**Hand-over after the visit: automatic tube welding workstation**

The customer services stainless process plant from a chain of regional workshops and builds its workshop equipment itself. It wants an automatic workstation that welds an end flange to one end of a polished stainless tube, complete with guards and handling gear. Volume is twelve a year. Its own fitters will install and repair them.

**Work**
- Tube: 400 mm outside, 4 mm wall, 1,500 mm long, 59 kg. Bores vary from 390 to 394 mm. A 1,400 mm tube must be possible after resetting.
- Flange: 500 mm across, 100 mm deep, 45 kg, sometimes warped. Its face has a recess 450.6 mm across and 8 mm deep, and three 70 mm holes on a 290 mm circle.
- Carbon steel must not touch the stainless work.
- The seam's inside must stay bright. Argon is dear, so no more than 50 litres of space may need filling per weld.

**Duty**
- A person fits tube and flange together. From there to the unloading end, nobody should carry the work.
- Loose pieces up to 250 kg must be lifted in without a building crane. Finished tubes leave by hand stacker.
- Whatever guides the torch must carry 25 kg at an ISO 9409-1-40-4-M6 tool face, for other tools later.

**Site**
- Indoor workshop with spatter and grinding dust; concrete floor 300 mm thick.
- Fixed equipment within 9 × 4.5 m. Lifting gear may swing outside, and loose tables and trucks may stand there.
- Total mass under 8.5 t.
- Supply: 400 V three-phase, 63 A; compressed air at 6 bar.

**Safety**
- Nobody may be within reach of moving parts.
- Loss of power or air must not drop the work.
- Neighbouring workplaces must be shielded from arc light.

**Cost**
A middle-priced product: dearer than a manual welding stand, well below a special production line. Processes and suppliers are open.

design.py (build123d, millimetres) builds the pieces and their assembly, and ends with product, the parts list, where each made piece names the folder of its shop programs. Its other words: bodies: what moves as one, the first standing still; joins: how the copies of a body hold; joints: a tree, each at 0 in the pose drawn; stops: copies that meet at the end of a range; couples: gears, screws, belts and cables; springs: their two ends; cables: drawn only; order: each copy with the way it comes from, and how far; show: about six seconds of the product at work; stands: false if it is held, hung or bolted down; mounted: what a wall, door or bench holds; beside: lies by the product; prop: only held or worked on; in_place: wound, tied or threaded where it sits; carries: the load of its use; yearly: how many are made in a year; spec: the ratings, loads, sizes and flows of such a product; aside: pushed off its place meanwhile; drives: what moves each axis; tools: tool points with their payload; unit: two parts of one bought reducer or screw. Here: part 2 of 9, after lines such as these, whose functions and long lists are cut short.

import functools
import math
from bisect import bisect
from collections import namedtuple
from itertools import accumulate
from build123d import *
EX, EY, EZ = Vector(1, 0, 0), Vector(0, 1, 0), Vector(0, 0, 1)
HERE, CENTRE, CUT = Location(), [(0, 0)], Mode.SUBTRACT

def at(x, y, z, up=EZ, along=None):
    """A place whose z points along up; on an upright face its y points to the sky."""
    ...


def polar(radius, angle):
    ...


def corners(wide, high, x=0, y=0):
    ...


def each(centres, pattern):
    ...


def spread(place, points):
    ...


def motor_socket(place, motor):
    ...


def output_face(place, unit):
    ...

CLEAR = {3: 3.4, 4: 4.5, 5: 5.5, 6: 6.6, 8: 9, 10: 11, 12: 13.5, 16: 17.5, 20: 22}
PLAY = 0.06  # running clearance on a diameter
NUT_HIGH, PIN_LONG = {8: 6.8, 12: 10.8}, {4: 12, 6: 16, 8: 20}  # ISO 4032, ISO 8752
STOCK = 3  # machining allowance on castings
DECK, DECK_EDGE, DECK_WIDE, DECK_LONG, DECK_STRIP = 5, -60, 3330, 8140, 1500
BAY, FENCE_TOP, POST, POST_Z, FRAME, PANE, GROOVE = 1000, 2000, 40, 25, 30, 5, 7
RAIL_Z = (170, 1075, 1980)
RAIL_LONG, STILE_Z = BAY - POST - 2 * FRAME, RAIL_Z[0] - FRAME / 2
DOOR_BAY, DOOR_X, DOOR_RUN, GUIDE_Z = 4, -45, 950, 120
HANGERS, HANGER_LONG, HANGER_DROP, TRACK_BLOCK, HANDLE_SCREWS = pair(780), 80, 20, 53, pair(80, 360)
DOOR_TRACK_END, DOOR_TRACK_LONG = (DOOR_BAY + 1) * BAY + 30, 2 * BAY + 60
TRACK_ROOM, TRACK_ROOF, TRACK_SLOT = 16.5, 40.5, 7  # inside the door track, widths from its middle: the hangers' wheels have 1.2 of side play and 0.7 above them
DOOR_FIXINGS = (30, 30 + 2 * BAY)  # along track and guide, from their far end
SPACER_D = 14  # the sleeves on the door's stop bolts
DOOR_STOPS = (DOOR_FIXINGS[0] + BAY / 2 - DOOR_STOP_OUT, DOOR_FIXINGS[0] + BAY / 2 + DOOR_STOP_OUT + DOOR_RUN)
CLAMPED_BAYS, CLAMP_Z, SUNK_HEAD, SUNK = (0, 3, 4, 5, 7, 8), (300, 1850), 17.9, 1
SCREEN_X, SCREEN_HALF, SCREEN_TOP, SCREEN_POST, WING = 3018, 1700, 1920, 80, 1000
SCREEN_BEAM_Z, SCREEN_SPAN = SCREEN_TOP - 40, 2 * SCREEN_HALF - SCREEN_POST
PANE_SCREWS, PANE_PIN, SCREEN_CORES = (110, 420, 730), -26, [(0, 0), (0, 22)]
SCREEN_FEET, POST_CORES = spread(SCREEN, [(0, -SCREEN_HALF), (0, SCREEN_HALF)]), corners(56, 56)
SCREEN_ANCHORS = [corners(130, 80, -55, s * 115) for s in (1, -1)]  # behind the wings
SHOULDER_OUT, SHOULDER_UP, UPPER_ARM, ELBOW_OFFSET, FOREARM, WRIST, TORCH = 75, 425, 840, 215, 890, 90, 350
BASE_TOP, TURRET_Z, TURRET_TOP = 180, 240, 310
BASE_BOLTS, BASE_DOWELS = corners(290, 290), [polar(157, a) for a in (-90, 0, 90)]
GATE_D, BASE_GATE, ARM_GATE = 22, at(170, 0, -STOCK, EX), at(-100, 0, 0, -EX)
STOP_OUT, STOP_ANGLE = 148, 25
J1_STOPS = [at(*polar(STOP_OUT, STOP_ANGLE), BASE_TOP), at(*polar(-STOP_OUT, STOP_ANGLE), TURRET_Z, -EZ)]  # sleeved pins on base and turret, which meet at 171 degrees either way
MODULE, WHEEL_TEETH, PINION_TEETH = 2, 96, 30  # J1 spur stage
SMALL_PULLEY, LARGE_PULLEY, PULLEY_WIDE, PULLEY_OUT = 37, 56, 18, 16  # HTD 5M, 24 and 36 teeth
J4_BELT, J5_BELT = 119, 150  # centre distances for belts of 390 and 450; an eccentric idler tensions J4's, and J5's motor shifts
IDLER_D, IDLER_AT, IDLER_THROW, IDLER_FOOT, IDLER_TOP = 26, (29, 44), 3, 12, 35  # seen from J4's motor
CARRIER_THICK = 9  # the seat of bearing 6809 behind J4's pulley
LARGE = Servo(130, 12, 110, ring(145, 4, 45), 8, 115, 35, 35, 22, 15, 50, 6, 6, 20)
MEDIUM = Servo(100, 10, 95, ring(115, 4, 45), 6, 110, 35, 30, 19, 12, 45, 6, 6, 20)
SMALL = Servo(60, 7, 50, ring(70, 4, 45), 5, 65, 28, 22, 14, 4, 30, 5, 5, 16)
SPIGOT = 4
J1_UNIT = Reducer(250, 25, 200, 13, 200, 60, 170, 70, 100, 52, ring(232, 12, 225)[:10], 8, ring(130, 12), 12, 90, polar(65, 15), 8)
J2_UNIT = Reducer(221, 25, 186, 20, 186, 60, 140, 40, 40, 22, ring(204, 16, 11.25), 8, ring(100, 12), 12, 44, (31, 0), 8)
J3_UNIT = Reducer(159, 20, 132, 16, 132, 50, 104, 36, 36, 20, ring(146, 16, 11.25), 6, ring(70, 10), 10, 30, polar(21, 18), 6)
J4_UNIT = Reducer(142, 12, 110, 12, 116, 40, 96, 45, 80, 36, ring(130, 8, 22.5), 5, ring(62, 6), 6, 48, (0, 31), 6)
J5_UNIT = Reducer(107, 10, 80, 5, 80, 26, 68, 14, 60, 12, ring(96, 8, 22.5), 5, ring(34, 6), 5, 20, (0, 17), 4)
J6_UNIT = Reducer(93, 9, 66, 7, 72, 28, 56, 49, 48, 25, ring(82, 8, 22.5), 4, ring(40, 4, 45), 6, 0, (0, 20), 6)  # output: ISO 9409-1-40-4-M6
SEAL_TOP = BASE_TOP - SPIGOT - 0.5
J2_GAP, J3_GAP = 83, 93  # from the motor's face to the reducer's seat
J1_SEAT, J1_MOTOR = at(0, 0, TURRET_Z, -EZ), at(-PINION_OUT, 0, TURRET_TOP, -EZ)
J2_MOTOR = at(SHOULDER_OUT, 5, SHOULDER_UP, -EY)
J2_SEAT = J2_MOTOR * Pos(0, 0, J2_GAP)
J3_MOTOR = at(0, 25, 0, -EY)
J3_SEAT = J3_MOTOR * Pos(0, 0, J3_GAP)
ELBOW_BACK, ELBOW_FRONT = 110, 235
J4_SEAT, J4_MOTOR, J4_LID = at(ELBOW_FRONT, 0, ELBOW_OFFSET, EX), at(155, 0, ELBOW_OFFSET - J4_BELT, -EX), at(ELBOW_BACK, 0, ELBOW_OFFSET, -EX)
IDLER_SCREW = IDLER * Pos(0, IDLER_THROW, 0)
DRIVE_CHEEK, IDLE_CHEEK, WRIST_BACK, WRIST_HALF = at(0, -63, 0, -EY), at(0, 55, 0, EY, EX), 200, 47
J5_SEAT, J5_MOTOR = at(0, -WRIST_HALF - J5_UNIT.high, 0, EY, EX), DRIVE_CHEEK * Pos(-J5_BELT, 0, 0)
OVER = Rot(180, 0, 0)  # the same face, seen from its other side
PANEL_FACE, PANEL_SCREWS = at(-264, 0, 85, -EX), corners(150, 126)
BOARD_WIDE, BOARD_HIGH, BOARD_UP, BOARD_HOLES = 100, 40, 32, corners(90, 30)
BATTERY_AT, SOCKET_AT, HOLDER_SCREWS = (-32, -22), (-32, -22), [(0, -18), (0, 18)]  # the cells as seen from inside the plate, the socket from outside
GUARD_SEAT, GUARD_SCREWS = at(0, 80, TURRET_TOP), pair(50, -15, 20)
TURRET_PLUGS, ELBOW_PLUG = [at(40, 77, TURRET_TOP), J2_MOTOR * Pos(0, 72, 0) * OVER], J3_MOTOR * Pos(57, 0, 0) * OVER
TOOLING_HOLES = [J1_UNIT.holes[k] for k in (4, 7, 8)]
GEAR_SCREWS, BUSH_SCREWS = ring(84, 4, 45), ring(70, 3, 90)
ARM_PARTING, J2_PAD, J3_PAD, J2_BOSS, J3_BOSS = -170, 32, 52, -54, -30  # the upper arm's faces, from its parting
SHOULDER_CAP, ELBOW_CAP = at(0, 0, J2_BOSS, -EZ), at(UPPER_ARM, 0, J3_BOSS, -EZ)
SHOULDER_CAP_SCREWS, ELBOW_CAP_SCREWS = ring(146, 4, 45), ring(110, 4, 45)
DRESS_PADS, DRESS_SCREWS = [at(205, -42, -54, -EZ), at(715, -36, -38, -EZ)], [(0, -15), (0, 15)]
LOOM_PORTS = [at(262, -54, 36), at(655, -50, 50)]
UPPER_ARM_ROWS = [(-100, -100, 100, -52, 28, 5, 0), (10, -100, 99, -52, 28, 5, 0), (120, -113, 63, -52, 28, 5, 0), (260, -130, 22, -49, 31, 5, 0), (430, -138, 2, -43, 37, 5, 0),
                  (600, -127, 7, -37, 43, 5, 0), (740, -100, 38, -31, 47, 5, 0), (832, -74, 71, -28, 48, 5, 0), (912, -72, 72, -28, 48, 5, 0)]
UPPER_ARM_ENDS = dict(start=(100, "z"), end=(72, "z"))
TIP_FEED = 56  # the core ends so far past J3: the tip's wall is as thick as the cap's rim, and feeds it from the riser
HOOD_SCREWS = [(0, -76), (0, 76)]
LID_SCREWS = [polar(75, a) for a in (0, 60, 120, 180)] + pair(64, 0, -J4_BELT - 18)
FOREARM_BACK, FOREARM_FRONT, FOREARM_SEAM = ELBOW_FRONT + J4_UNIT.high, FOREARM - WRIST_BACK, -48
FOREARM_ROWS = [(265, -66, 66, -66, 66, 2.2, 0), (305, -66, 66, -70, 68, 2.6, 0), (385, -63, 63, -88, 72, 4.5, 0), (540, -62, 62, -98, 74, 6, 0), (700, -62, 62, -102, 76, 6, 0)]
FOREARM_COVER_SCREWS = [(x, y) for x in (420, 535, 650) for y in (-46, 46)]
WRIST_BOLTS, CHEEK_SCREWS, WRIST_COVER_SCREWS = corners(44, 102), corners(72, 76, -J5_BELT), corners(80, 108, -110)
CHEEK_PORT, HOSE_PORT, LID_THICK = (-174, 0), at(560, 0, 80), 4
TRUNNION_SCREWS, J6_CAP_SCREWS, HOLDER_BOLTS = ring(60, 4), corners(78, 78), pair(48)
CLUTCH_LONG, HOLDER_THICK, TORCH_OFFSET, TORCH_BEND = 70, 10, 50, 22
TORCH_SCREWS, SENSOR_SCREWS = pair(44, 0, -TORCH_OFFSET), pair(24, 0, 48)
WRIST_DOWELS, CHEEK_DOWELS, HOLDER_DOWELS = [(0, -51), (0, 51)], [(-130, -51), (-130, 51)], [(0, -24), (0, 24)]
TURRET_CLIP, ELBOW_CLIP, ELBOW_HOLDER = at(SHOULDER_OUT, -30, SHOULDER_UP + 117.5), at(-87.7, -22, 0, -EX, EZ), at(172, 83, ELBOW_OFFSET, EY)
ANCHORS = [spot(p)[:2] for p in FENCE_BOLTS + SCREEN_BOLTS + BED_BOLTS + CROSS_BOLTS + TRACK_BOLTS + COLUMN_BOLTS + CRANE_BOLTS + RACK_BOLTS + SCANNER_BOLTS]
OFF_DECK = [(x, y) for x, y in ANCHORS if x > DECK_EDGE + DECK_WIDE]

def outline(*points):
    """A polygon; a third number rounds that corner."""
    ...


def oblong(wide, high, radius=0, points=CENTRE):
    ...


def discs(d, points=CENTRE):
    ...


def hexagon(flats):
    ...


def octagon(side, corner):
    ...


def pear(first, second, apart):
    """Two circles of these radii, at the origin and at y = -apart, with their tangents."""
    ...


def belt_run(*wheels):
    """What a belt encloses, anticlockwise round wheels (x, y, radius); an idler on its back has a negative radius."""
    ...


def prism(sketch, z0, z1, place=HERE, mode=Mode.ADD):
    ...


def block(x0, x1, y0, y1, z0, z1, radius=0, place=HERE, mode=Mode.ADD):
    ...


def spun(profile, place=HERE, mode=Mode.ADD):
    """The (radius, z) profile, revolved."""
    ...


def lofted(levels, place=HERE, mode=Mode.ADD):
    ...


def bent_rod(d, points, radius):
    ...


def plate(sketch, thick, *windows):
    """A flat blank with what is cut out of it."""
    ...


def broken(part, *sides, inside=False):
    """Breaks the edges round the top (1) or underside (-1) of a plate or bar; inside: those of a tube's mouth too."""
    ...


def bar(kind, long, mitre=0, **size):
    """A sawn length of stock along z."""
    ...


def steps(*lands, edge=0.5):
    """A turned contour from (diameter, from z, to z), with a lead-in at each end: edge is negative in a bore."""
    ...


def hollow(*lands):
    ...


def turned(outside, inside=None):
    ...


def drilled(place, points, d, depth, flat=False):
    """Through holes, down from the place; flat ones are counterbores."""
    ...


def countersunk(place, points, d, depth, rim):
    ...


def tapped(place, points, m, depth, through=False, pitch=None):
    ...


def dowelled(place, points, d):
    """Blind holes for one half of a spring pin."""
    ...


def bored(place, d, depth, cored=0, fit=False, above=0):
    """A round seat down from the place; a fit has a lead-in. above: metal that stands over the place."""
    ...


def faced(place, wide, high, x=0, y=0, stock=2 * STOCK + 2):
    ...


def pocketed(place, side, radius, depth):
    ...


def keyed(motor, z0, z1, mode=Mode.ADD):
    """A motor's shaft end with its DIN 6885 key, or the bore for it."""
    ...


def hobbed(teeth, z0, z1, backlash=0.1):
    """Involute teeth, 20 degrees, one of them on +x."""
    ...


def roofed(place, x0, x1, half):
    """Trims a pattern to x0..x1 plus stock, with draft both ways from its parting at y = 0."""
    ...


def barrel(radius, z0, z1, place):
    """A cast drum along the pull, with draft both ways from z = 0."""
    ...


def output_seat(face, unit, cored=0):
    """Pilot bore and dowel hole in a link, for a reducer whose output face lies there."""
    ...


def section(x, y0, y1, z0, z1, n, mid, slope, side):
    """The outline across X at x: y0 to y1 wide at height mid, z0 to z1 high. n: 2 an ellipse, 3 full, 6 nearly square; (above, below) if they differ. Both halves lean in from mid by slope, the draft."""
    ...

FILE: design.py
def rounded(s, depth, how):
    """Rows that close the end s over depth: a "dome", a barrel about "y" or "z" (which narrows at its tip, for draft), or "flat" with an edge of that radius."""
    x, y0, y1, z0, z1, n, mid = s
    y, out = (y0 + y1) / 2, []
    for f in (0.12, 0.2, 0.3, 0.4, 0.5, 0.6, 0.7, 0.8, 0.87, 0.93, 0.97, 0.99, 1):
        fy, fz = {"dome": (f, f), "y": (1, f), "z": (f, 1 - (1 - f) ** 4 * 1.3), "flat": (1, 1)}[how]
        edge = abs(depth) * (1 - f) * (how == "flat")
        out.append((x + depth * (1 - math.sqrt(1 - f * f)), y + (y0 - y) * fy + edge, y + (y1 - y) * fy - edge, mid + (z0 - mid) * fz + edge, mid + (z1 - mid) * fz - edge, n, mid))
    return out


def even(rows):
    """Rows at even steps, on curves that pass through the given ones and never overshoot them: a loft through uneven sections bulges."""
    flat = [(*r[:5], *(r[5] if isinstance(r[5], tuple) else (r[5], r[5])), r[6]) for r in rows]
    steps = [math.hypot(b[0] - a[0], max(abs(v - u) for u, v in zip(a[1:5], b[1:5]))) for a, b in zip(flat, flat[1:])]
    rates = [[(v - u) / h for u, v in zip(a, b)] for a, b, h in zip(flat, flat[1:], steps)]
    slopes = [rates[0], *([2 * p * q / (p + q) if p * q > 0 else 0 for p, q in zip(a, b)] for a, b in zip(rates, rates[1:])), rates[-1]]
    out, count = [], min(max(round(sum(steps) / 15), 20), 40)
    for i in range(count):
        s, k = i * sum(steps) / (count - 1), 0
        while k < len(steps) - 1 and s > steps[k]:
            s, k = s - steps[k], k + 1
        t, h = s / steps[k], steps[k]
        r = [(1 + 2 * t) * (1 - t) ** 2 * a + t * (1 - t) ** 2 * h * p + t * t * (3 - 2 * t) * b + t * t * (t - 1) * h * q for a, b, p, q in zip(flat[k], flat[k + 1], slopes[k], slopes[k + 1])]
        out.append((*r[:5], (r[5], r[6]), r[7]))
    return out


def laid(rows, wall, start, end, past):
    rows = [(*r[:5], r[5] if len(r) > 5 else 2.5, r[6] if len(r) > 6 else (r[3] + r[4]) / 2) for r in rows]
    if wall:
        slope = lambda k, i: (rows[min(k + 1, len(rows) - 1)][i] - rows[max(k - 1, 0)][i]) / (rows[min(k + 1, len(rows) - 1)][0] - rows[max(k - 1, 0)][0])
        rows = [(r[0], *(r[i] + wall * math.hypot(1, slope(k, i)) * (1 if i % 2 else -1) for i in range(1, 5)), *r[5:]) for k, r in enumerate(rows)]
    for way, how in ((1, start), (-1, end)):
        first, rest = (rows[0], rows[1:]) if way > 0 else (rows[-1], rows[-2::-1])
        first = (first[0] + way * (wall if how else -past * bool(wall)), *first[1:])
        rows = ((rounded(first, way * max(how[0] - wall, 1), how[1]) if how else [first]) + rest)[::way]
    return even(rows)


def body(rows, wall=0.0, start=None, end=None, side=0, past=1.0, draft=1.5, at=Plane.XY):
    """A smooth solid along X through rows (x, y0, y1, z0, z1, n, mid); n and mid may be left off; mid = z0 (a flat bottom) is for solid bodies with square or dome ends only.
    start, end: (depth, "dome", "y", "z" or "flat") closes that end inside the first or last x, round or with an edge radius, and the next row lies further in than depth; None cuts it square and leaves it open.
    With wall: the room inside, which runs past an open end. side: 1 or -1 gives only what lies above or below mid; a room then reaches 1 past it, so that a half shell is the one less the other. at: where X, Y and Z lie."""
    rows = [(*r[:6], r[6] - side * bool(wall)) for r in laid(rows, wall, start, end, past)]
    near = [(rows[max(k - 1, 0)], rows[min(k + 1, len(rows) - 1)]) for k in range(len(rows))]
    steep = [min(math.hypot(1, max(abs(b[1] - a[1]), abs(b[2] - a[2])) / (b[0] - a[0])), 4) for a, b in near]
    return Solid.make_loft([at * section(*r, math.tan(math.radians(draft)) * s, side) for r, s in zip(rows, steep)])


# ======== The arm: castings
def base_pattern():
    with BuildPart() as part:
        lofted([(-STOCK, oblong(340, 340, 25)), (22, oblong(338, 338, 24))])
        lofted([(15, oblong(284, 284, 60)), (150, oblong(252, 252, 112)), (BASE_TOP + STOCK, oblong(226, 226, 110))])
        lofted([(-STOCK, oblong(220, 204, 14, [(-160, 0)])), (166, oblong(211, 195, 10, [(-160, 0)]))])  # connector box
        lofted([(15, oblong(56, 38, 12, [(STOP_OUT - 6, 0)])), (BASE_TOP + STOCK, oblong(70, 30, 12, [(STOP_OUT - 18, 0)]))], Rot(0, 0, STOP_ANGLE))  # rib under J1's stop
    return part.part


def base_core():
    with BuildPart() as part:
        lofted([(-30, oblong(258, 258, 50)), (-STOCK, oblong(260, 260, 50)), (15, oblong(260, 260, 50)), (140, oblong(230, 230, 98)), (BASE_TOP - 18, oblong(206, 206, 96))])
        block(-252, -60, -84, 84, -30, 154, 10)
        prism(oblong(130, 110, 8), -20, 5, PANEL_FACE)
        block(-88, 88, -115, 90, 0, 35, place=PANEL_FACE)
    return part.part


def make_arm_base():
    with BuildPart() as part:
        add(base_pattern())
        add(base_core(), mode=CUT)
        prism(discs(GATE_D) & oblong(GATE_D + 2, GATE_D, 0, [(0, GATE_D / 2)]), -5, 0, BASE_GATE)  # what is left of the gate
        drilled(Pos(0, 0, 22), BASE_DOWELS, 8, 22 + STOCK)
        drilled(Pos(0, 0, 22), BASE_BOLTS, CLEAR[16], 22 + STOCK)
        drilled(Pos(0, 0, BASE_TOP + STOCK), J1_UNIT.out_holes, CLEAR[12], 18 + STOCK)
        faced(OVER, 450, 346, -50, stock=STOCK + 1)
        faced(Pos(0, 0, BASE_TOP), 232, 232, stock=STOCK + 1)
        bored(Pos(0, 0, BASE_TOP), 56, 19)  # cable way
        output_seat(output_face(J1_SEAT, J1_UNIT), J1_UNIT, 56)
        bored(Pos(0, 0, SEAL_TOP), 62, 8, cored=56, fit=True)  # shaft seal DIN 3760 48 x 62 x 8
        faced(Pos(0, 0, BASE_TOP), 90, 80, *polar(STOP_OUT - 10, STOP_ANGLE), stock=STOCK + 1)
        tapped(J1_STOPS[0], CENTRE, 16, 26)
        drilled(Pos(0, 0, 22), BASE_BOLTS, 32, 2, flat=True)
        tapped(PANEL_FACE, PANEL_SCREWS, 5, 12, through=True)
    return part.part


def turret_pattern():
    side = at(0, 0, 0, -EY)
    with BuildPart() as part:
        prism(discs(264), 200, 350)
        prism(outline((-60, -100), (-218, -76, 30), (-222, 0), (-218, 76, 30), (-60, 100)), 200, 350)  # tail for the J1 motor
        roofed(at(0, 0, 0, -EX, EZ), TURRET_Z, TURRET_TOP, 140)
        lofted([(z, outline((-256 + less, 236 + less / 3), (-200, 236 + less / 3), (-200, 296 - less), (-256 + less, 270 - less))) for z, less in ((-40, 5), (0, 0), (40, 5))], side)
        barrel(118, -5 - STOCK, J2_GAP - 5 + STOCK, Pos(SHOULDER_OUT, 0, SHOULDER_UP) * side)
        lofted([(z, outline((-36 + less, 295), (126 - 8 * less, 295), (180 - less, 385), (-36 + less, 420))) for z, less in ((-3, 0.1), (0, 0), (74, 3))], side)
    return part.part


def turret_cores():
    with BuildPart() as gears:
        spun([(0, 195), (97, 195), (97, TURRET_Z + 43, 4), (0, TURRET_Z + 43)])
    with BuildPart() as shoulder:
        spun([(0, -30), (50, -30), (52, -STOCK), (52, 22), (89, 22, 6), (89, J2_GAP + STOCK), (87, J2_GAP + 30), (0, J2_GAP + 30)], J2_MOTOR)
    with BuildPart() as loom:  # eases the cables' bend
        prism(outline((-10, 297), (28, 297), (75, 322), (75, 338), (-10, 338)), -26, 26, at(0, 0, 0, EX))
    return [gears.part, shoulder.part, loom.part]


def motor_seat(place, motor, cored, depth):
    """O-ring recess, pilot bore and screw holes for a servo that stands at the place."""
    bored(place * OVER, motor.pilot, depth, cored, fit=True)
    bored(place * OVER, motor.pilot + 5.6, 1.6, motor.pilot)
    tapped(place * OVER, motor.holes, motor.screw, 2 * motor.screw)


def make_turret():
    with BuildPart() as part:
        add(turret_pattern())
        add(turret_cores(), mode=CUT)
        faced(J1_SEAT, 400, 270, -60)
        bored(J1_SEAT, J1_UNIT.pilot, 38, cored=190, fit=True)
        bored(J1_SEAT * Pos(0, 0, -43), 50, 55, fit=True)  # cable sleeve
        drilled(J1_SEAT, TOOLING_HOLES, 6.8, TURRET_TOP - TURRET_Z + 2 * STOCK)
        tapped(J1_SEAT, J1_UNIT.holes, 8, 18)
        tapped(J1_STOPS[1], CENTRE, 16, 26)
        bored(J2_SEAT, J2_UNIT.flange + 1, 0, cored=174, above=STOCK + 1)
        bored(J2_SEAT, J2_UNIT.pilot, J2_UNIT.back + 2, cored=174, fit=True)
        tapped(J2_SEAT, J2_UNIT.holes, 8, 18)
        bored(J2_MOTOR * OVER, 168, 0, cored=100, above=STOCK + 1)
        motor_seat(J2_MOTOR, LARGE, 100, 8)
        faced(at(0, 0, TURRET_TOP, EZ, EY), 240, 170, y=144)
        faced(at(0, 0, TURRET_TOP), 240, 70, y=103)
        bored(J1_MOTOR * OVER, 92, 62)  # room for the pinion
        motor_seat(J1_MOTOR, LARGE, 92, 8)
        tapped(GUARD_SEAT, GUARD_SCREWS, 6, 13)
        tapped(TURRET_CLIP, CENTRE, 8, 13)
        for plug in TURRET_PLUGS:
            tapped(plug, CENTRE, 10, 28, through=True)
    return part.part


def upper_arm_pattern():
    with BuildPart() as part:
        add(body(UPPER_ARM_ROWS, **UPPER_ARM_ENDS))
        for x, pad, boss, radius in ((0, J2_PAD, J2_BOSS, 81), (UPPER_ARM, J3_PAD, J3_BOSS, 63)):
            spun([(0, boss - 2), (radius - 1.5, boss - 2), (radius, 0), (radius - 6, pad + STOCK), (0, pad + STOCK)], Pos(x, 0, 0))
        for pad in DRESS_PADS:
            lofted([(-14, oblong(54, 64, 8)), (2, oblong(50, 60, 6))], pad)
    return part.part


def upper_arm_core():
    with BuildPart() as part:
        add(body(UPPER_ARM_ROWS, 9, **UPPER_ARM_ENDS))
        for x, pad, boss, radius in ((0, J2_PAD, J2_BOSS, 64), (UPPER_ARM, J3_PAD, J3_BOSS, 46)):
            prism(discs(2 * radius + 80), pad - 18, 70, Pos(x, 0, 0), CUT)
            spun([(0, boss - 32), (radius - 4, boss - 32), (radius - 2, 0), (0, 0)], Pos(x, 0, 0))
        split(bisect_by=Plane.YZ.offset(UPPER_ARM + TIP_FEED), keep=Keep.BOTTOM)
    return part.part


def make_upper_arm():
    with BuildPart() as part:
        add(upper_arm_pattern())
        add(upper_arm_core(), mode=CUT)
        for x, pad, unit in ((0, J2_PAD, J2_UNIT), (UPPER_ARM, J3_PAD, J3_UNIT)):
            drilled(Pos(x, 0, pad + STOCK) * Rot(0, 0, 90), unit.out_holes, CLEAR[unit.out_screw], 18 + STOCK)
            faced(Pos(x, 0, pad), 160, 160, stock=STOCK + 1)
            output_seat(at(x, 0, pad, -EZ, EY), unit)
        prism(discs(GATE_D), -6, 0.5, ARM_GATE)  # what is left of the gate
        for pad in DRESS_PADS:
            drilled(pad * Pos(0, 0, 2), CENTRE, 6.8, 90)  # tooling holes under the plates
        for port in LOOM_PORTS:
            bored(port, 52, 24)
        for cap, screws, d, depth in ((SHOULDER_CAP, SHOULDER_CAP_SCREWS, 128, J2_PAD - J2_BOSS), (ELBOW_CAP, ELBOW_CAP_SCREWS, 92, J3_PAD - J3_BOSS)):
            faced(cap * Rot(0, 0, 90), d + 36, d + 36, stock=STOCK)
            bored(cap, d, depth - 16)
            tapped(cap, screws, 4, 7)
        for pad in DRESS_PADS:
            faced(pad * Rot(0, 0, 90), 64, 54, stock=STOCK)
            tapped(pad, DRESS_SCREWS, 5, 19, through=True)
    return part.part


def elbow_pattern():
    side = at(0, 0, 0, -EY)
    with BuildPart() as part:
        prism(pear(83, 52, J4_BELT), 90, 260, at(0, 0, ELBOW_OFFSET, EX))
        roofed(HERE, ELBOW_BACK, ELBOW_FRONT, 90)
        barrel(88, -25 - STOCK, J3_GAP - 25 + STOCK, side)
        lofted([(z, outline((20, -78 + less), (215 - less, 42 + less), (215 - less, 85), (112 + less / 8, 85), (112 + less / 8, 49 - less / 8), (20, 49 - less / 8))) for z, less in ((-22, 8), (0, 0), (44, 12))], side)
        for mouth, floor in ((-23, -6), (45, 6)):  # pockets in both sides of the web
            lofted([(z, outline((93 + less, -8 + 2 * less, 7 - less), (164 - 3.5 * less, 38 - less, 7 - less), (85 + less, 38 - less, 7 - less))) for z, less in ((mouth, 0), (floor, 1.6))], side, CUT)
    return part.part


def elbow_cores():
    along = at(0, 0, ELBOW_OFFSET, EX)
    with BuildPart() as belt:
        block(-95, 95, 50 - ELBOW_OFFSET, 95, 88, ELBOW_BACK, place=along)
        prism(pear(68, 30, J4_BELT), 100, 143, along)
        spun([(0, 140), (66, 140), (66, 217, 6), (52, 217), (52, 275), (0, 275)], along)
        spun([(0, 140), (22, 140), (22, 157), (43, 157), (43, 275), (0, 275)], along * Pos(0, -J4_BELT, 0))
    with BuildPart() as joint:
        spun([(0, -30), (43, -30), (45, -STOCK), (45, 18), (64, 18, 3), (64, J3_GAP + STOCK), (62, J3_GAP + 30), (0, J3_GAP + 30)], J3_MOTOR)
    return [belt.part, joint.part]


def make_elbow_housing():
    with BuildPart() as part:
        add(elbow_pattern())
        add(elbow_cores(), mode=CUT)
        faced(J3_SEAT, 180, 180, stock=STOCK + 1)
        bored(J3_SEAT, J3_UNIT.pilot, J3_UNIT.back + 2, cored=124, fit=True)
        tapped(J3_SEAT, J3_UNIT.holes, 6, 13)
        faced(J3_MOTOR * OVER * Rot(0, 0, 90), 180, 180, stock=STOCK + 1)
        motor_seat(J3_MOTOR, MEDIUM, 86, 8)
        tapped(J3_MOTOR * OVER, HOOD_SCREWS, 5, 10)
        tapped(ELBOW_PLUG, CENTRE, 10, 22, through=True)
        faced(J4_SEAT, 170, 262, y=-44)
        bored(J4_SEAT, J4_UNIT.pilot, J4_UNIT.back + 2, cored=100, fit=True)
        tapped(J4_SEAT, J4_UNIT.holes, 5, 11)
        bored(J4_MOTOR * OVER, 84, 0, cored=42, above=STOCK)
        bored(J4_MOTOR * OVER, SMALL.pilot, 13, cored=42, fit=True)
        tapped(J4_MOTOR * OVER, SMALL.holes, 5, 6.5)
        tapped(J4_LID, LID_SCREWS, 4, 9)
        tapped(IDLER_SCREW * Pos(0, 0, IDLER_FOOT), CENTRE, 5, 13)
        tapped(ELBOW_CLIP, CENTRE, 8, 13)
        tapped(ELBOW_HOLDER, CENTRE, 8, 18, through=True)
    return part.part


def cover_side(gap=0):
    """The part of the forearm's skin that is a cover, seen from its edge."""
    return outline((340 + gap, -110), (375 + gap, FOREARM_SEAM), (720, FOREARM_SEAM), (720, -110))


def forearm_pattern():
    with BuildPart() as part:
        add(body(FOREARM_ROWS))
        prism(cover_side(), -90, 90, at(0, 0, 0, -EY), CUT)
        roofed(at(0, 0, 0, -EY), FOREARM_BACK, FOREARM_FRONT, 110)
    return part.part


def forearm_core():
    with BuildPart() as part:
        add(body(FOREARM_ROWS, 8))
        prism(outline((FOREARM_BACK + 14, -90), (322, -90), (356, FOREARM_SEAM + 10), (FOREARM_FRONT - 20, FOREARM_SEAM + 10), (FOREARM_FRONT - 20, 90), (FOREARM_BACK + 14, 90)), -90, 90, at(0, 0, 0, -EY), Mode.INTERSECT)
        spun([(0, 235), (19, 235), (19, 400), (37, 600), (37, 730), (0, 730)], at(0, 0, 0, EX))
        lofted([(FOREARM_SEAM - 25, oblong(236, 64, 18, [(530, 0)])), (FOREARM_SEAM + 14, oblong(240, 68, 20, [(530, 0)]))])  # window to the wrist's plugs
    return part.part


def make_forearm():
    back, front = at(FOREARM_BACK, 0, 0, -EX, EZ), at(FOREARM_FRONT, 0, 0, EX, EZ)
    with BuildPart() as part:
        add(forearm_pattern())
        add(forearm_core(), mode=CUT)
        faced(front, 160, 130)
        tapped(front, WRIST_BOLTS, 8, 14)
        dowelled(front, WRIST_DOWELS, 6)
        faced(back, 140, 140)
        drilled(back, J4_UNIT.out_holes, CLEAR[6], 14)
        output_seat(at(FOREARM_BACK, 0, 0, EX, EZ), J4_UNIT, 36)
        bored(HOSE_PORT, 36, 18)  # way out for the leads of seam sensor and clutch
        tapped(at(0, 0, FOREARM_SEAM, -EZ), FOREARM_COVER_SCREWS, 4, 10, through=True)
    return part.part


def cheek_outline(less=0, back=WRIST_BACK):
    """The wrist from the side: round about J5, square toward the forearm."""
    radius = 62 - less
    with BuildSketch() as sketch:
        with BuildLine():
            Polyline((0, radius), (less - back, radius), (less - back, -radius), (0, -radius))
            ThreePointArc((0, -radius), (radius, 0), (0, radius))
        make_face()
    return sketch.sketch


def wrist_frame_pattern():
    parting = at(0, -WRIST_HALF - 2, 0, EY, EX)
    with BuildPart() as part:
        lofted([(-16, cheek_outline(0.4, WRIST_BACK + 4.5)), (0, cheek_outline(0, WRIST_BACK + 4.5))], parting)
        lofted([(z, outline((-WRIST_BACK - 4.5 + less, less - 62), (-97 - less, less - 62, 14), (-97 - less, 62 - less, 14), (-WRIST_BACK - 4.5 + less, 62 - less))) for z, less in ((0, 0), (106, 2.2))], parting)
    return part.part


def wrist_frame_cores():
    with BuildPart() as motor:
        prism(discs(84), -140, 25, J5_MOTOR)
        prism(oblong(85, 85, 8), -98, -20, J5_MOTOR)
    with BuildPart() as reducer:
        prism(discs(76), -35, 25, DRIVE_CHEEK)
    return [motor.part, reducer.part]


def make_wrist_frame():
    back = at(-WRIST_BACK, 0, 0, -EX)
    with BuildPart() as part:
        add(wrist_frame_pattern())
        add(wrist_frame_cores(), mode=CUT)
        faced(DRIVE_CHEEK, 272, 128, -71, stock=STOCK)
        bored(DRIVE_CHEEK, J5_UNIT.nose, 15, cored=74, fit=True)
        tapped(DRIVE_CHEEK, J5_UNIT.holes, 5, 14, through=True)
        faced(IDLE_CHEEK, 112, 128, -J5_BELT, stock=STOCK)
        for face in (DRIVE_CHEEK, IDLE_CHEEK):
            tapped(face, CHEEK_SCREWS, 6, 13)
        tapped(DRIVE_CHEEK, WRIST_COVER_SCREWS, 4, 9)
        dowelled(IDLE_CHEEK, CHEEK_DOWELS, 6)
        faced(back, 132, 128)
        drilled(back, WRIST_BOLTS, CLEAR[8], 103)
        dowelled(back, WRIST_DOWELS, 6)
        drilled(back, CENTRE, 24, 12)  # cable way
        for seat in spread(at(100 - WRIST_BACK, 0, 0, EX), WRIST_BOLTS):
            drilled(seat * Pos(0, 0, 4), CENTRE, 15, 4, flat=True)
    return part.part


# ======== The arm: covers and machined pieces
def make_forearm_cover():
    with BuildPart() as room:
        add(body(FOREARM_ROWS, 3))
        block(385, FOREARM_FRONT - 16, -90, 90, -120, 0, mode=Mode.INTERSECT)
        prism(oblong(14, 30, 6, [(x, y * 1.17) for x, y in FOREARM_COVER_SCREWS]), -120, 0, mode=CUT)
    with BuildPart() as part:
        add(body(FOREARM_ROWS))
        prism(cover_side(1.5), -90, 90, at(0, 0, 0, -EY), Mode.INTERSECT)
        block(FOREARM_FRONT - 1, 720, -90, 90, -120, 0, mode=CUT)
        add(room.part, mode=CUT)
        prism(discs(CLEAR[4], FOREARM_COVER_SCREWS), -120, 0, mode=CUT)
        prism(discs(9, FOREARM_COVER_SCREWS), -120, FOREARM_SEAM - 22, mode=CUT)
    return part.part


def wrist_cover(deep):
    """Its rim lies on z = 0."""
    with BuildPart() as part:
        prism(cheek_outline(0.5), 0, deep)
        fillet([e for e in part.edges().group_by(Axis.Z)[-1] if e.center().X > 5 - WRIST_BACK], 4)
        prism(cheek_outline(3), 0, deep - 2.5, mode=CUT)
        prism(oblong(12, 13, 2, WRIST_COVER_SCREWS), 0, deep - 2)
        prism(discs(CLEAR[4], WRIST_COVER_SCREWS), 0, deep, mode=CUT)
        prism(discs(8.5, WRIST_COVER_SCREWS), deep - 4, deep, mode=CUT)
    return part.part


def make_belt_cover():
    return wrist_cover(42)


def make_cable_cover():
    return wrist_cover(13)


def make_motor_hood():
    with BuildPart() as part:
        prism(oblong(132, 128, 22), 0, 195)
        chamfer(part.edges().group_by(Axis.Z)[-1], 12)
        prism(oblong(24, 168, 8), 0, 4)
        lofted([(0, oblong(126, 122, 19)), (182, oblong(126, 122, 19)), (192, oblong(106, 102, 9))], mode=CUT)
        prism(oblong(96, 64, 24, [(0, 95)]), 40, 70, at(0, 0, 0, -EX), CUT)  # window to the motor's plugs
        prism(discs(CLEAR[5], HOOD_SCREWS), 0, 4, mode=CUT)
    return part.part


def make_cable_guard():
    """A strip that rises from the turret beside the J2 motor and reaches inward at its top."""
    with BuildPart() as part:
        prism(outline((0, 0), (42, 0, 12), (135, 60, 12), (135, 222, 12), (-60, 222), (-60, 217), (130, 217, 7), (130, 63, 7), (40.5, 5, 7), (0, 5)), -130, 30, at(0, 0, 0, EX))
        prism(outline((-55, -1), (25, -1), (-5, 60), (-5, 223), (-125, 223), (-125, 205), (-60, 60)), -140, 70, at(0, 0, 0, -EY), Mode.INTERSECT)
        prism(outline((-130, 122), (-130, -70), (-35, -70)), 200, 230, mode=CUT)
        prism(discs(CLEAR[6], GUARD_SCREWS), 0, 5, mode=CUT)
    return part.part


def make_shoulder_cap():
    with BuildPart() as part:
        plate(discs(158), 3, discs(CLEAR[4], SHOULDER_CAP_SCREWS), discs(40))
    return part.part


def make_elbow_cap():
    with BuildPart() as part:
        plate(discs(122), 3, discs(CLEAR[4], ELBOW_CAP_SCREWS), discs(40))
    return part.part


def make_dress_plate():
    with BuildPart() as part:
        plate(oblong(48, 58, 5), 3, discs(CLEAR[5], DRESS_SCREWS))
    return part.part


def make_belt_lid():
    with BuildPart() as part:
        plate(pear(83, 44, J4_BELT), LID_THICK, discs(CLEAR[4], LID_SCREWS + BUSH_SCREWS), discs(33.4))
    return part.part


def make_bearing_carrier():
    with BuildPart() as part:
        turned(steps((82, 0, CARRIER_THICK)), hollow((53, 0, 2), (57.99, 2, CARRIER_THICK)))
        tapped(Pos(0, 0, CARRIER_THICK), BUSH_SCREWS, 4, CARRIER_THICK, through=True)
    return part.part


def make_hose_bush():
    with BuildPart() as part:
        turned(steps((88, 0, 8)), [(22.6, 0), (22.1, 0.5), (22.1, 4), (18, 4), (18, 5), (21, 8)])
        drilled(Pos(0, 0, 8), BUSH_SCREWS, CLEAR[4], 8)
    return part.part


def make_loom_tube():  # stands still inside J4's fast hollow shaft
    with BuildPart() as part:
        spun([(14.5, -166), (16, -166), (16.5, -165), (16.5, 0), (22, 0), (22, 4), (17.9, 4), (17.9, 9), (14.5, 9, 3)])
    return part.part


def make_cable_sleeve():  # keeps J1's grease from the loom
    with BuildPart() as part:
        turned(steps((50.07, 0, 14), (48, 14, 127)), hollow((42, 0, 127)))
    return part.part


def make_centre_gear():
    with BuildPart() as part:
        turned(steps((MODULE * (WHEEL_TEETH + 2), 0, 12)), hollow((66, 0, 12)))
        hobbed(WHEEL_TEETH, 0, 12)
        drilled(Pos(0, 0, 12), GEAR_SCREWS, CLEAR[5], 12)
    return part.part


def make_pinion():
    with BuildPart() as part:
        turned(steps((40, LARGE.shoulder, 34), (MODULE * (PINION_TEETH + 2), 34, 51)), hollow((LARGE.shaft, LARGE.shoulder, 51)))
        hobbed(PINION_TEETH, 34, 51)
        keyed(LARGE, LARGE.shoulder, 51, CUT)
    return part.part


def make_motor_plate():  # its wide holes let the J5 belt be tensioned
    with BuildPart() as part:
        plate(oblong(90, 94, 6), 5, discs(SMALL.pilot + 0.3), discs(7.5, each([(J5_BELT, 0)], CHEEK_SCREWS)))
        tapped(Pos(0, 0, 5), SMALL.holes, 5, 5, through=True)
    return part.part


def make_idle_cheek():
    with BuildPart() as part:
        plate(cheek_outline(0.5), 12, discs(33), discs(26, [CHEEK_PORT]), discs(40, [(-128, 0)]))
        drilled(OVER, CHEEK_SCREWS, CLEAR[6], 12)
        drilled(OVER, CHEEK_DOWELS, 6, 12)
        bored(OVER, 36.98, 7, cored=33, fit=True)  # bearing 6805
        tapped(Pos(0, 0, 12), WRIST_COVER_SCREWS, 4, 12, through=True)
    return part.part


def make_wrist_housing():
    """Along z, which is J6; J5 is its x."""
    front, drive, idle = Pos(0, 0, 40), at(-WRIST_HALF, 0, 0, -EX, EZ), at(WRIST_HALF, 0, 0, EX, EZ)
    with BuildPart() as part:
        prism(oblong(2 * WRIST_HALF, 2 * WRIST_HALF, 12), -38, 40)
        pocketed(front, 64, 8.5, 40)
        tapped(front, J6_UNIT.holes, 4, 11)
        pocketed(at(0, 0, -38, -EZ), 64, 8.5, 39)
        tapped(at(0, 0, -38, -EZ), J6_CAP_SCREWS, 4, 9)
        bored(idle, 46, 16, fit=True)
        tapped(idle, TRUNNION_SCREWS, 4, 8)
        drilled(drive, J5_UNIT.out_holes, CLEAR[5], 16)
        output_seat(at(-WRIST_HALF, 0, 0, EX, EZ), J5_UNIT)
        drilled(at(-32, 0, 0, EX, EZ), J5_UNIT.out_holes, 10, 6, flat=True)
    return part.part


def make_trunnion():
    with BuildPart() as part:
        turned(steps((46 - PLAY, -5, 0), (70, 0, 4), (28, 4, 8), (25.01, 8, 15)), hollow((16, -5, 15)))
        drilled(Pos(0, 0, 4), TRUNNION_SCREWS, CLEAR[4], 4)
    return part.part


def make_wrist_adapter():
    with BuildPart() as part:
        turned(steps((J6_UNIT.flange, 0, 22)), hollow((SMALL.pilot, 0, 14.5), (J6_UNIT.pilot, 14.5, 22)))
        drilled(Pos(0, 0, 22), J6_UNIT.holes, CLEAR[4], 22)
        tapped(OVER, SMALL.holes, 5, 8)
    return part.part


def make_wrist_cap():
    with BuildPart() as part:
        prism(oblong(70, 70, 12), 0, 44)
        fillet(part.edges().group_by(Axis.Z)[-1], 4)
        plate(oblong(2 * WRIST_HALF, 2 * WRIST_HALF, 12), 4, discs(CLEAR[4], J6_CAP_SCREWS))
        prism(oblong(65, 65, 9.5), 0, 41.5, mode=CUT)
    return part.part


def make_torch_holder():
    with BuildPart() as part:
        plate(oblong(68, 140, 16, [(0, -8)]), HOLDER_THICK)
        drilled(Pos(0, 0, HOLDER_THICK), [(0, -TORCH_OFFSET)], 24, HOLDER_THICK)  # pilot for the torch
        drilled(Pos(0, 0, HOLDER_THICK), HOLDER_DOWELS, 4, HOLDER_THICK)
        drilled(Pos(0, 0, HOLDER_THICK), HOLDER_BOLTS, CLEAR[6], HOLDER_THICK)
        drilled(Pos(0, 0, HOLDER_THICK), SENSOR_SCREWS, CLEAR[5], HOLDER_THICK)
        tapped(Pos(0, 0, HOLDER_THICK), TORCH_SCREWS, 5, HOLDER_THICK, through=True)
    return part.part


def make_connector_plate():
    with BuildPart() as part:
        plate(oblong(166, 142, 6), 4, discs(CLEAR[5], PANEL_SCREWS), oblong(44, 22, 3, [SOCKET_AT]))
        tapped(Pos(0, 0, 4), each([(-BATTERY_AT[0], BATTERY_AT[1]), SOCKET_AT], HOLDER_SCREWS), 4, 4, through=True)
        tapped(Pos(0, 0, 4), each([(0, BOARD_UP)], BOARD_HOLES), 3, 4, through=True)
    return part.part


def make_battery_board():  # joins two cells through fuses and diodes to the six encoders
    with BuildPart() as part:
        plate(oblong(BOARD_WIDE, BOARD_HIGH), 1.6, discs(3.2, BOARD_HOLES))
    return part.part


# ======== Bought drive units. A motor's face and a reducer's seat lie on z = 0.
def make_stator(motor):
    with BuildPart() as part:
        prism(oblong(motor.square, motor.square, motor.square / 6), -motor.flange, 0)
        prism(octagon(motor.square, motor.square * 0.3), -motor.stator, -motor.flange)
        prism(discs(motor.pilot - 0.02), 0, 3)
        prism(discs(CLEAR[motor.screw], motor.holes), -motor.flange, 0, mode=CUT)
        prism(discs(motor.shaft + 6), -motor.stator, 3, mode=CUT)
        prism(discs(motor.square / 2 + 1), 12 - motor.stator, -12, mode=CUT)
        prism(discs(motor.plug), -9, 0, motor_socket(HERE, motor), CUT)  # keyed socket for power, brake and encoder
    return part.part


def make_rotor(motor):
    with BuildPart() as part:
        prism(discs(motor.shaft + 6 - PLAY), -motor.stator - motor.brake - 8, motor.shoulder)
        prism(discs(motor.square / 2), 12.05 - motor.stator, -12.05)  # magnets
        prism(discs(motor.square * 0.6), -motor.stator - 6, -motor.stator - 1)  # brake disc
        keyed(motor, motor.shoulder, motor.reach)
        prism(discs(motor.end_screw), motor.reach - 19, motor.reach, mode=CUT)
    return part.part


def make_brake(motor):
    with BuildPart() as part:
        prism(octagon(motor.square, motor.square * 0.3), -motor.stator - motor.brake, -motor.stator)
        prism(discs(motor.square * 0.6 + 2), -motor.stator - 6.3, -motor.stator, mode=CUT)
        prism(discs(motor.shaft + 8), -motor.stator - motor.brake, -motor.stator, mode=CUT)
    return part.part


def make_encoder(motor):
    top = -motor.stator - motor.brake
    with BuildPart() as part:
        prism(octagon(motor.square * 0.8, motor.square * 0.23), top - motor.cap, top)
        chamfer(part.edges().group_by(Axis.Z)[0], motor.cap / 5)
        prism(discs(motor.shaft + 8), top - 10, top, mode=CUT)
    return part.part


def make_motor_plug(thread, d, high):
    with BuildPart() as part:
        spun([(0, -8), (thread / 2, -8), (thread / 2, 0), (d / 2, 0), (d / 2, high, 2), (0, high)])
    return part.part


def make_reducer_case(unit):
    lands = (unit.pilot - 0.02, -unit.back, 0), (unit.flange, 0, unit.thick), (unit.nose - 0.02, unit.thick, unit.high - 3)
    bores = (unit.neck, -unit.back, 3 - unit.back), (unit.out, 3 - unit.back, unit.thick + 2), (unit.out + 6, unit.thick + 2, unit.high - 7), (unit.out, unit.high - 7, unit.high - 3)
    with BuildPart() as part:
        spun(steps(*lands) + hollow(*bores)[::-1])
        prism(discs(CLEAR[unit.screw], unit.holes), 0, unit.thick, mode=CUT)
    return part.part


def thread_depth(unit):
    return min(2 * unit.out_screw, unit.high - unit.thick - 6)


def make_reducer_output(unit):
    lands = (unit.out - PLAY, 4 - unit.back, unit.thick + 2.03), (unit.out + 6 - PLAY, unit.thick + 2.03, unit.high - 7.03), (unit.out - PLAY, unit.high - 7.03, unit.high)
    with BuildPart() as part:
        spun(steps(*lands) + hollow((unit.cup, 4 - unit.back, unit.thick + 4), (unit.bore, unit.thick + 4, unit.high))[::-1])
        prism(discs(unit.out_screw, unit.out_holes), unit.high - thread_depth(unit), unit.high, mode=CUT)
        prism(discs(unit.pin, [unit.dowel]), unit.high - PIN_LONG[unit.pin] / 2, unit.high, mode=CUT)
        if unit.spigot:
            spun(steps((unit.spigot - 0.02, unit.high - 1, unit.high + SPIGOT)) + hollow((unit.bore + 1, unit.high - 1, unit.high + SPIGOT))[::-1])
        else:
            prism(discs(unit.out) - discs(50 - 0.02), unit.high - 3, unit.high, mode=CUT)  # the tool flange's 50 h8 rim
    return part.part


def make_input_gear(motor, unit):
    """Keyed on the motor's shaft and held by one M6x90; its teeth aren't drawn."""
    with BuildPart() as part:
        spun(steps((unit.cup - 2, motor.shoulder, motor.reach + 10), (unit.bore - 0.2, motor.reach + 10, motor.reach + 78)) + hollow((CLEAR[6], motor.shoulder, motor.reach + 78))[::-1])
        keyed(motor, motor.shoulder, motor.reach + 1, CUT)
    return part.part


def make_centre_shaft():
    with BuildPart() as part:
        spun(steps((66 - PLAY, -33, -22), (100, -22, -14), (J1_UNIT.neck - PLAY, -14, -9.95), (J1_UNIT.cup - 0.2, -9.95, 28.9)) + hollow((J1_UNIT.bore, -33, 28.9))[::-1])
        prism(discs(5, GEAR_SCREWS), -22, -14, mode=CUT)
    return part.part


def make_hollow_wave_generator():
    with BuildPart() as part:
        spun(steps((J4_UNIT.neck + 0.01, -123, -20), (J4_UNIT.neck - 0.02, -20, -9), (J4_UNIT.cup - 0.2, -8.95, 15.9)) + hollow((J4_UNIT.bore, -114, 15.9))[::-1])
    return part.part

def make_shaft_wave_generator():
    """z = 0 lies on the drive cheek, as for the motor beside it."""
    with BuildPart() as part:
        prism(discs(J5_UNIT.cup - 0.2), -3.9, 11.95)
        prism(discs(J5_UNIT.neck - PLAY), 11.95, PULLEY_OUT)
        keyed(SMALL, PULLEY_OUT, SMALL.reach)
        prism(discs(5), 11, SMALL.reach, mode=CUT)
    return part.part


def make_hub_wave_generator():
    with BuildPart() as part:
        spun(steps((J6_UNIT.cup - 0.2, PULLEY_OUT, PULLEY_OUT + PULLEY_WIDE)) + hollow((CLEAR[5], PULLEY_OUT, PULLEY_OUT + PULLEY_WIDE))[::-1])
        keyed(SMALL, PULLEY_OUT, SMALL.reach, CUT)
    return part.part


def make_pulley(d, bore=None):
    z0, z1 = PULLEY_OUT, PULLEY_OUT + PULLEY_WIDE
    with BuildPart() as part:
        spun(steps((d + 6, z0, z0 + 1), (d, z0 + 1, z1 - 1), (d + 6, z1 - 1, z1), edge=0.3) + hollow((bore or CLEAR[5], z0, z1))[::-1])
        if bore:
            spun([(bore / 2, z0 - 10), (d / 2, z0 - 10), (d / 2, z0 + 1), (bore / 2, z0 + 1)])  # clamping hub
            prism(discs(d + 8) - discs(d), z1 - 1, z1, mode=CUT)  # no outer flange: the belt slides on
        else:
            keyed(SMALL, z0, SMALL.reach, CUT)
    return part.part


def make_belt(apart):
    with BuildPart() as part:
        plate(pear(LARGE_PULLEY / 2 + 2, SMALL_PULLEY / 2 + 2, apart), 15, pear(LARGE_PULLEY / 2, SMALL_PULLEY / 2, apart))
    return part.part


def make_j4_belt():
    with BuildPart() as part:
        outside, inside = [belt_run((0, 0, LARGE_PULLEY / 2 + t), (0, -J4_BELT, SMALL_PULLEY / 2 + t), (IDLER_AT[0], IDLER_AT[1] - J4_BELT, t - 2 - IDLER_D / 2)) for t in (2, 0)]
        plate(outside, 15, inside)
    return part.part


def make_idler_hub():
    with BuildPart() as part:
        prism(discs(16, [(0, IDLER_THROW)]), IDLER_FOOT, PULLEY_OUT - 1)
        spun([(0, PULLEY_OUT - 1), *steps((20, PULLEY_OUT - 1, PULLEY_OUT), (17 - PLAY, PULLEY_OUT, IDLER_TOP - 1), (20, IDLER_TOP - 1, IDLER_TOP), edge=0.3), (0, IDLER_TOP)])
        prism(discs(CLEAR[5], [(0, IDLER_THROW)]), IDLER_FOOT, IDLER_TOP, mode=CUT)
    return part.part


def make_idler_roller():
    with BuildPart() as part:
        prism(discs(IDLER_D) - discs(17), PULLEY_OUT + 0.05, IDLER_TOP - 1.05)
    return part.part


def make_stop_pin():
    with BuildPart() as part:
        spun([*shank(16, 24), (12, 0), (12, 42, 2), (0, 42)])
        prism(hexagon(10), 34, 42, mode=CUT)
    return part.part


def make_cable_clip(d, high):  # a closed ring along x, on a post with an M8 stud
    with BuildPart() as part:
        spun([*shank(8, 11), (8, 0), (8, 5), (6, 6), (6, high - d / 2 - 2), (0, high - d / 2 - 2)])
        prism(discs(d + 10) - discs(d), -10, 10, at(0, 0, high, EX))
    return part.part


def make_ring(outside, inside, thick):
    with BuildPart() as part:
        plate(discs(outside), thick, discs(inside))
    return part.part


def make_o_ring(bore):
    with BuildPart() as part:
        Torus(bore / 2 + 1, 1)
    return part.part


def make_blanking_plug():
    with BuildPart() as part:
        spun([(0, -3), (19, -3), (21.5, 0), (20, 0), (20, 3), (24, 3), (22, 5), (0, 5)])
    return part.part


def make_grommet(hole, wall):
    r = hole / 2
    with BuildPart() as part:
        spun([(r - 3, -3), (r - 1, -3), (r + 1.5, 0), (r, 0), (r, wall), (r + 4, wall), (r + 2, wall + 2), (r - 3, wall + 2)])
    return part.part


def make_shaft_seal():
    with BuildPart() as part:
        spun([(24.5, 0), (31, 0), (31, 8), (29.5, 8), (29.5, 1.5), (26.5, 1.5), (26.5, 7), (25, 7), (23.7, 5.5), (24.5, 3)])
    return part.part


def make_clutch():
    with BuildPart() as part:
        spun([(0, -4), (12, -4), (12.48, -3.5), (12.48, 0), (30, 0), (34, 6), (34, 40), (30, 44), (30, 50), (32, 52), (32, CLUTCH_LONG), (0, CLUTCH_LONG)])
        prism(discs(CLEAR[6], J6_UNIT.out_holes), 0, 10, mode=CUT)
        prism(discs(11, J6_UNIT.out_holes), 10, CLUTCH_LONG, mode=CUT)
        prism(discs(6, HOLDER_BOLTS), CLUTCH_LONG - 13, CLUTCH_LONG, mode=CUT)
        prism(discs(4, HOLDER_DOWELS), CLUTCH_LONG - PIN_LONG[4] / 2, CLUTCH_LONG, mode=CUT)
        prism(discs(6, [J6_UNIT.dowel]), 0, 9, mode=CUT)
        prism(discs(10), 32, 42, at(0, 0, 28, EX))  # socket of its switch
    return part.part


def make_torch():
    """From the holder's face; the neck bends back so that the wire's end lies on J6."""
    slant = TORCH_OFFSET / math.sin(math.radians(TORCH_BEND))
    knee = Pos(0, -TORCH_OFFSET, TORCH - CLUTCH_LONG - HOLDER_THICK - slant * math.cos(math.radians(TORCH_BEND))) * Rot(-TORCH_BEND, 0, 0)
    with BuildPart() as part:
        plate(oblong(58, 36, 10, [(0, -TORCH_OFFSET)]), 8, discs(CLEAR[5], TORCH_SCREWS))
        spun([(0, -30), (11.97, -30), (11.97, 2), (16, 2), (16, 70), (11, 85), (0, 85)], Pos(0, -TORCH_OFFSET, 0))
        block(-15, 15, -TORCH_OFFSET - 48, -TORCH_OFFSET, 12, 66, 6)  # pull drive
        bent_rod(17, [(0, -TORCH_OFFSET, 80), knee.position, (knee * Pos(0, 0, 60)).position], 90)
        spun([(0, 50), (12, 50), (12, slant - 35), (9, slant - 14), (7, slant - 14), (7, slant - 24), (3, slant - 24), (2, slant - 12), (0, slant - 12)], knee)  # gas nozzle and contact tip
    return part.part


def make_seam_sensor():
    with BuildPart() as part:
        prism(outline((30, 0), (66, 0), (66, 110), (46, 125), (30, 125)), -22, 22, at(0, 0, 0, EX))
        prism(discs(5, SENSOR_SCREWS), 0, 12, mode=CUT)
    return part.part


def make_battery_holder():
    with BuildPart() as part:
        plate(oblong(62, 58, 3), 20, discs(CLEAR[4], HOLDER_SCREWS))
        block(-26.4, 26.4, -25, 25, 6.5, 20, mode=CUT)
        prism(discs(9, HOLDER_SCREWS), 4, 7, mode=CUT)
    return part.part


def make_cell():
    with BuildPart() as part:
        prism(discs(26.2), -25, 25)
        fillet(part.edges().filter_by(GeomType.CIRCLE), 1)
    return part.part


def make_socket():
    with BuildPart() as part:
        plate(oblong(56, 48, 4), 4, discs(CLEAR[4], HOLDER_SCREWS))
        prism(oblong(52, 26, 4), 4, 46)
        prism(oblong(56, 10, 2), 16, 30)  # locking lever
        prism(oblong(43.6, 21.6, 3), -6, 0)  # insulating back, through the plate
    return part.part


def make_standoff():
    with BuildPart() as part:
        prism(hexagon(5.5), 0, 10)
        prism(discs(3), -4, 0)
        prism(discs(3), 3, 10, mode=CUT)
    return part.part


# ======== Floor, fence and screen
def slotted(side, mouth, deep, wide=None, lip=0):
    """The outline of a square profile with a slot in each side; a T-slot is wide behind its lips."""
    a, m = side / 2, mouth / 2
    slot = [(a, m), (a - lip, m), (a - lip, wide / 2), (a - deep + 3, wide / 2), (a - deep, m)] if wide else [(a, m), (a - deep, m)]
    face = [(a, 1.5 - a), *[(x, -y) for x, y in slot], *slot[::-1], (a, a - 1.5)]
    return [(x * c - y * s, x * s + y * c) for c, s in ((1, 0), (0, 1), (-1, 0), (0, -1)) for x, y in face]


def frame_bar(long):
    bar("polygon", long, outline=slotted(FRAME, PANE + 0.4, GROOVE), cores=CENTRE, voids=[each([c], [(-3, -3), (3, -3), (3, 3), (-3, 3)]) for c in corners(18, 18)])


def screen_bar(long):
    """A 40 x 80 profile with a groove underneath, in which the panes hang."""
    g = PANE / 2 + 0.1
    bar("polygon", long, outline=[(-20, -40), (-g, -40), (-g, -12), (g, -12), (g, -40), (20, -40), (20, 40), (4, 40), (4, 34), (-4, 34), (-4, 40), (-20, 40)], cores=SCREEN_CORES,
        voids=[[(s * 8, y0), (s * 17, y0), (s * 17, y1), (s * 8, y1)] for s in (-1, 1) for y0, y1 in ((-19, -2), (2, 37))])
    tapped(OVER, [(x, -y) for x, y in SCREEN_CORES], 8, 22)


def cross_holes(heights, half, d, way=EX):
    drilled(at(*(way * half), way), [(0, z) for z in heights], d, 2 * half)


def make_floor_plate(number):
    y0, deep = DECK_EDGE + number * DECK_STRIP, min(DECK_STRIP, DECK_LONG - number * DECK_STRIP)
    with BuildPart() as part:
        plate(oblong(DECK_WIDE, deep - 2, 0, [(DECK_EDGE + DECK_WIDE / 2, y0 + deep / 2)]), DECK, discs(24, [(x, y) for x, y in ANCHORS if y0 < y < y0 + deep and (x, y) not in OFF_DECK]))
        broken(part, 1)
    return part.part


def make_fence_post():
    with BuildPart() as part:
        bar("polygon", FENCE_TOP - POST_Z, outline=slotted(POST, 8.2, 12, 16, 4), cores=CENTRE, voids=[each([c], [(-3, -3), (3, -3), (3, 3), (-3, 3)]) for c in corners(28, 28)])
        for end in (OVER, Pos(0, 0, FENCE_TOP - POST_Z)):
            tapped(end, CENTRE, 8, 24)
        for way in (EX, EY):  # for the key of the frame screws
            cross_holes([z - POST_Z for z in RAIL_Z], POST / 2, 6, way)
    return part.part


def make_fence_stile():
    with BuildPart() as part:
        frame_bar(RAIL_Z[-1] - RAIL_Z[0] + FRAME)
        countersunk(at(FRAME / 2, 0, 0, EX), [(0, z - STILE_Z) for z in RAIL_Z], CLEAR[8], FRAME, SUNK_HEAD + 2 * SUNK)
    return part.part


def make_fence_rail():
    with BuildPart() as part:
        frame_bar(RAIL_LONG)
        for end in (OVER, Pos(0, 0, RAIL_LONG)):
            tapped(end, CENTRE, 8, 24)
    return part.part


def make_door_rail():
    a, g = FRAME / 2, PANE / 2 + 0.2
    with BuildPart() as part:
        bar("polygon", RAIL_LONG, outline=[(-a, -a), (-g, -a), (-g, GROOVE - a), (g, GROOVE - a), (g, -a), (a, -a), (a, a), (-a, a)])
        for end in (OVER, Pos(0, 0, RAIL_LONG)):
            tapped(end, CENTRE, 8, 24)
        tapped(at(0, FRAME / 2, RAIL_LONG / 2, EY, EZ), HANGERS, 8, 16)
    return part.part


def make_handle_rail():
    with BuildPart() as part:
        frame_bar(RAIL_LONG)
        for end in (OVER, Pos(0, 0, RAIL_LONG)):
            tapped(end, CENTRE, 8, 24)
        cross_holes([RAIL_LONG / 2 + x for x, _ in HANDLE_SCREWS], FRAME / 2, CLEAR[6])
    return part.part


def make_fence_pane():
    with BuildPart() as part:
        plate(oblong(RAIL_LONG + 2 * GROOVE - 1, RAIL_Z[1] - RAIL_Z[0] - FRAME + 2 * GROOVE - 0.4), PANE)
    return part.part


def make_door_track():
    with BuildPart() as part:
        inside = [(TRACK_ROOM, TRACK_ROOF), (TRACK_ROOM, 4), (TRACK_SLOT, 4), (TRACK_SLOT, 0)]
        bar("polygon", DOOR_TRACK_LONG, outline=[(-20, 0), *[(-x, y) for x, y in inside[::-1]], *inside, (20, 0), (20, 38), (60, 38), (60, 44), (-20, 44)])
        drilled(at(-DOOR_X, 44, 0, EY), [(0, z) for z in DOOR_FIXINGS], CLEAR[8], 6)
        drilled(at(20, 22, 0, EX), [(0, z) for z in DOOR_STOPS], CLEAR[8], 40)
    return part.part


def make_stop_spacer():  # holds the track's walls apart under a stop bolt
    with BuildPart() as part:
        bar("tube", 2 * TRACK_ROOM, d=SPACER_D, wall=2.5)
    return part.part


def make_track_block():
    with BuildPart() as part:
        bar("rect", TRACK_BLOCK, w=40, h=60)
        drilled(Pos(0, 0, TRACK_BLOCK), CENTRE, CLEAR[8], TRACK_BLOCK)
    return part.part


def make_door_guide():
    with BuildPart() as part:
        bar("polygon", DOOR_TRACK_LONG, outline=[(-20, 0), (25, 0), (25, 50), (16, 50), (16, 34), (21, 34), (21, 4), (-16, 4), (-16, 50), (-20, 50)])
        drilled(at(25, 18, 0, EX), [(0, z) for z in DOOR_FIXINGS], CLEAR[8], 4)
    return part.part


def make_screen_post():
    with BuildPart() as part:
        bar("polygon", SCREEN_TOP - POST_Z, outline=slotted(SCREEN_POST, 8.2, 12, 16, 4), cores=CENTRE + POST_CORES, voids=[[(i * x, j * y) for x, y in ((8, 2), (25, 2), (31, 12), (37, 12), (37, 19), (19, 19), (19, 37), (12, 37), (12, 31), (2, 25), (2, 8))] for i, j in corners(2, 2)])
        tapped(OVER, POST_CORES, 8, 24)
        for way in (EX, EY):
            cross_holes([SCREEN_BEAM_Z - POST_Z + y for _, y in SCREEN_CORES], SCREEN_POST / 2, 6, way)
    return part.part


def make_screen_foot(end):
    with BuildPart() as part:
        way = 1 - 2 * end
        plate(outline(*[(x, way * y, 8) for x, y in ((-40, -40), (40, -40), (40, 185), (-150, 185), (-150, 45), (-40, 10))][::way]), 20, discs(15, SCREEN_ANCHORS[end]))
        countersunk(OVER, POST_CORES, CLEAR[8], 20, SUNK_HEAD + 2 * SUNK)
    return part.part
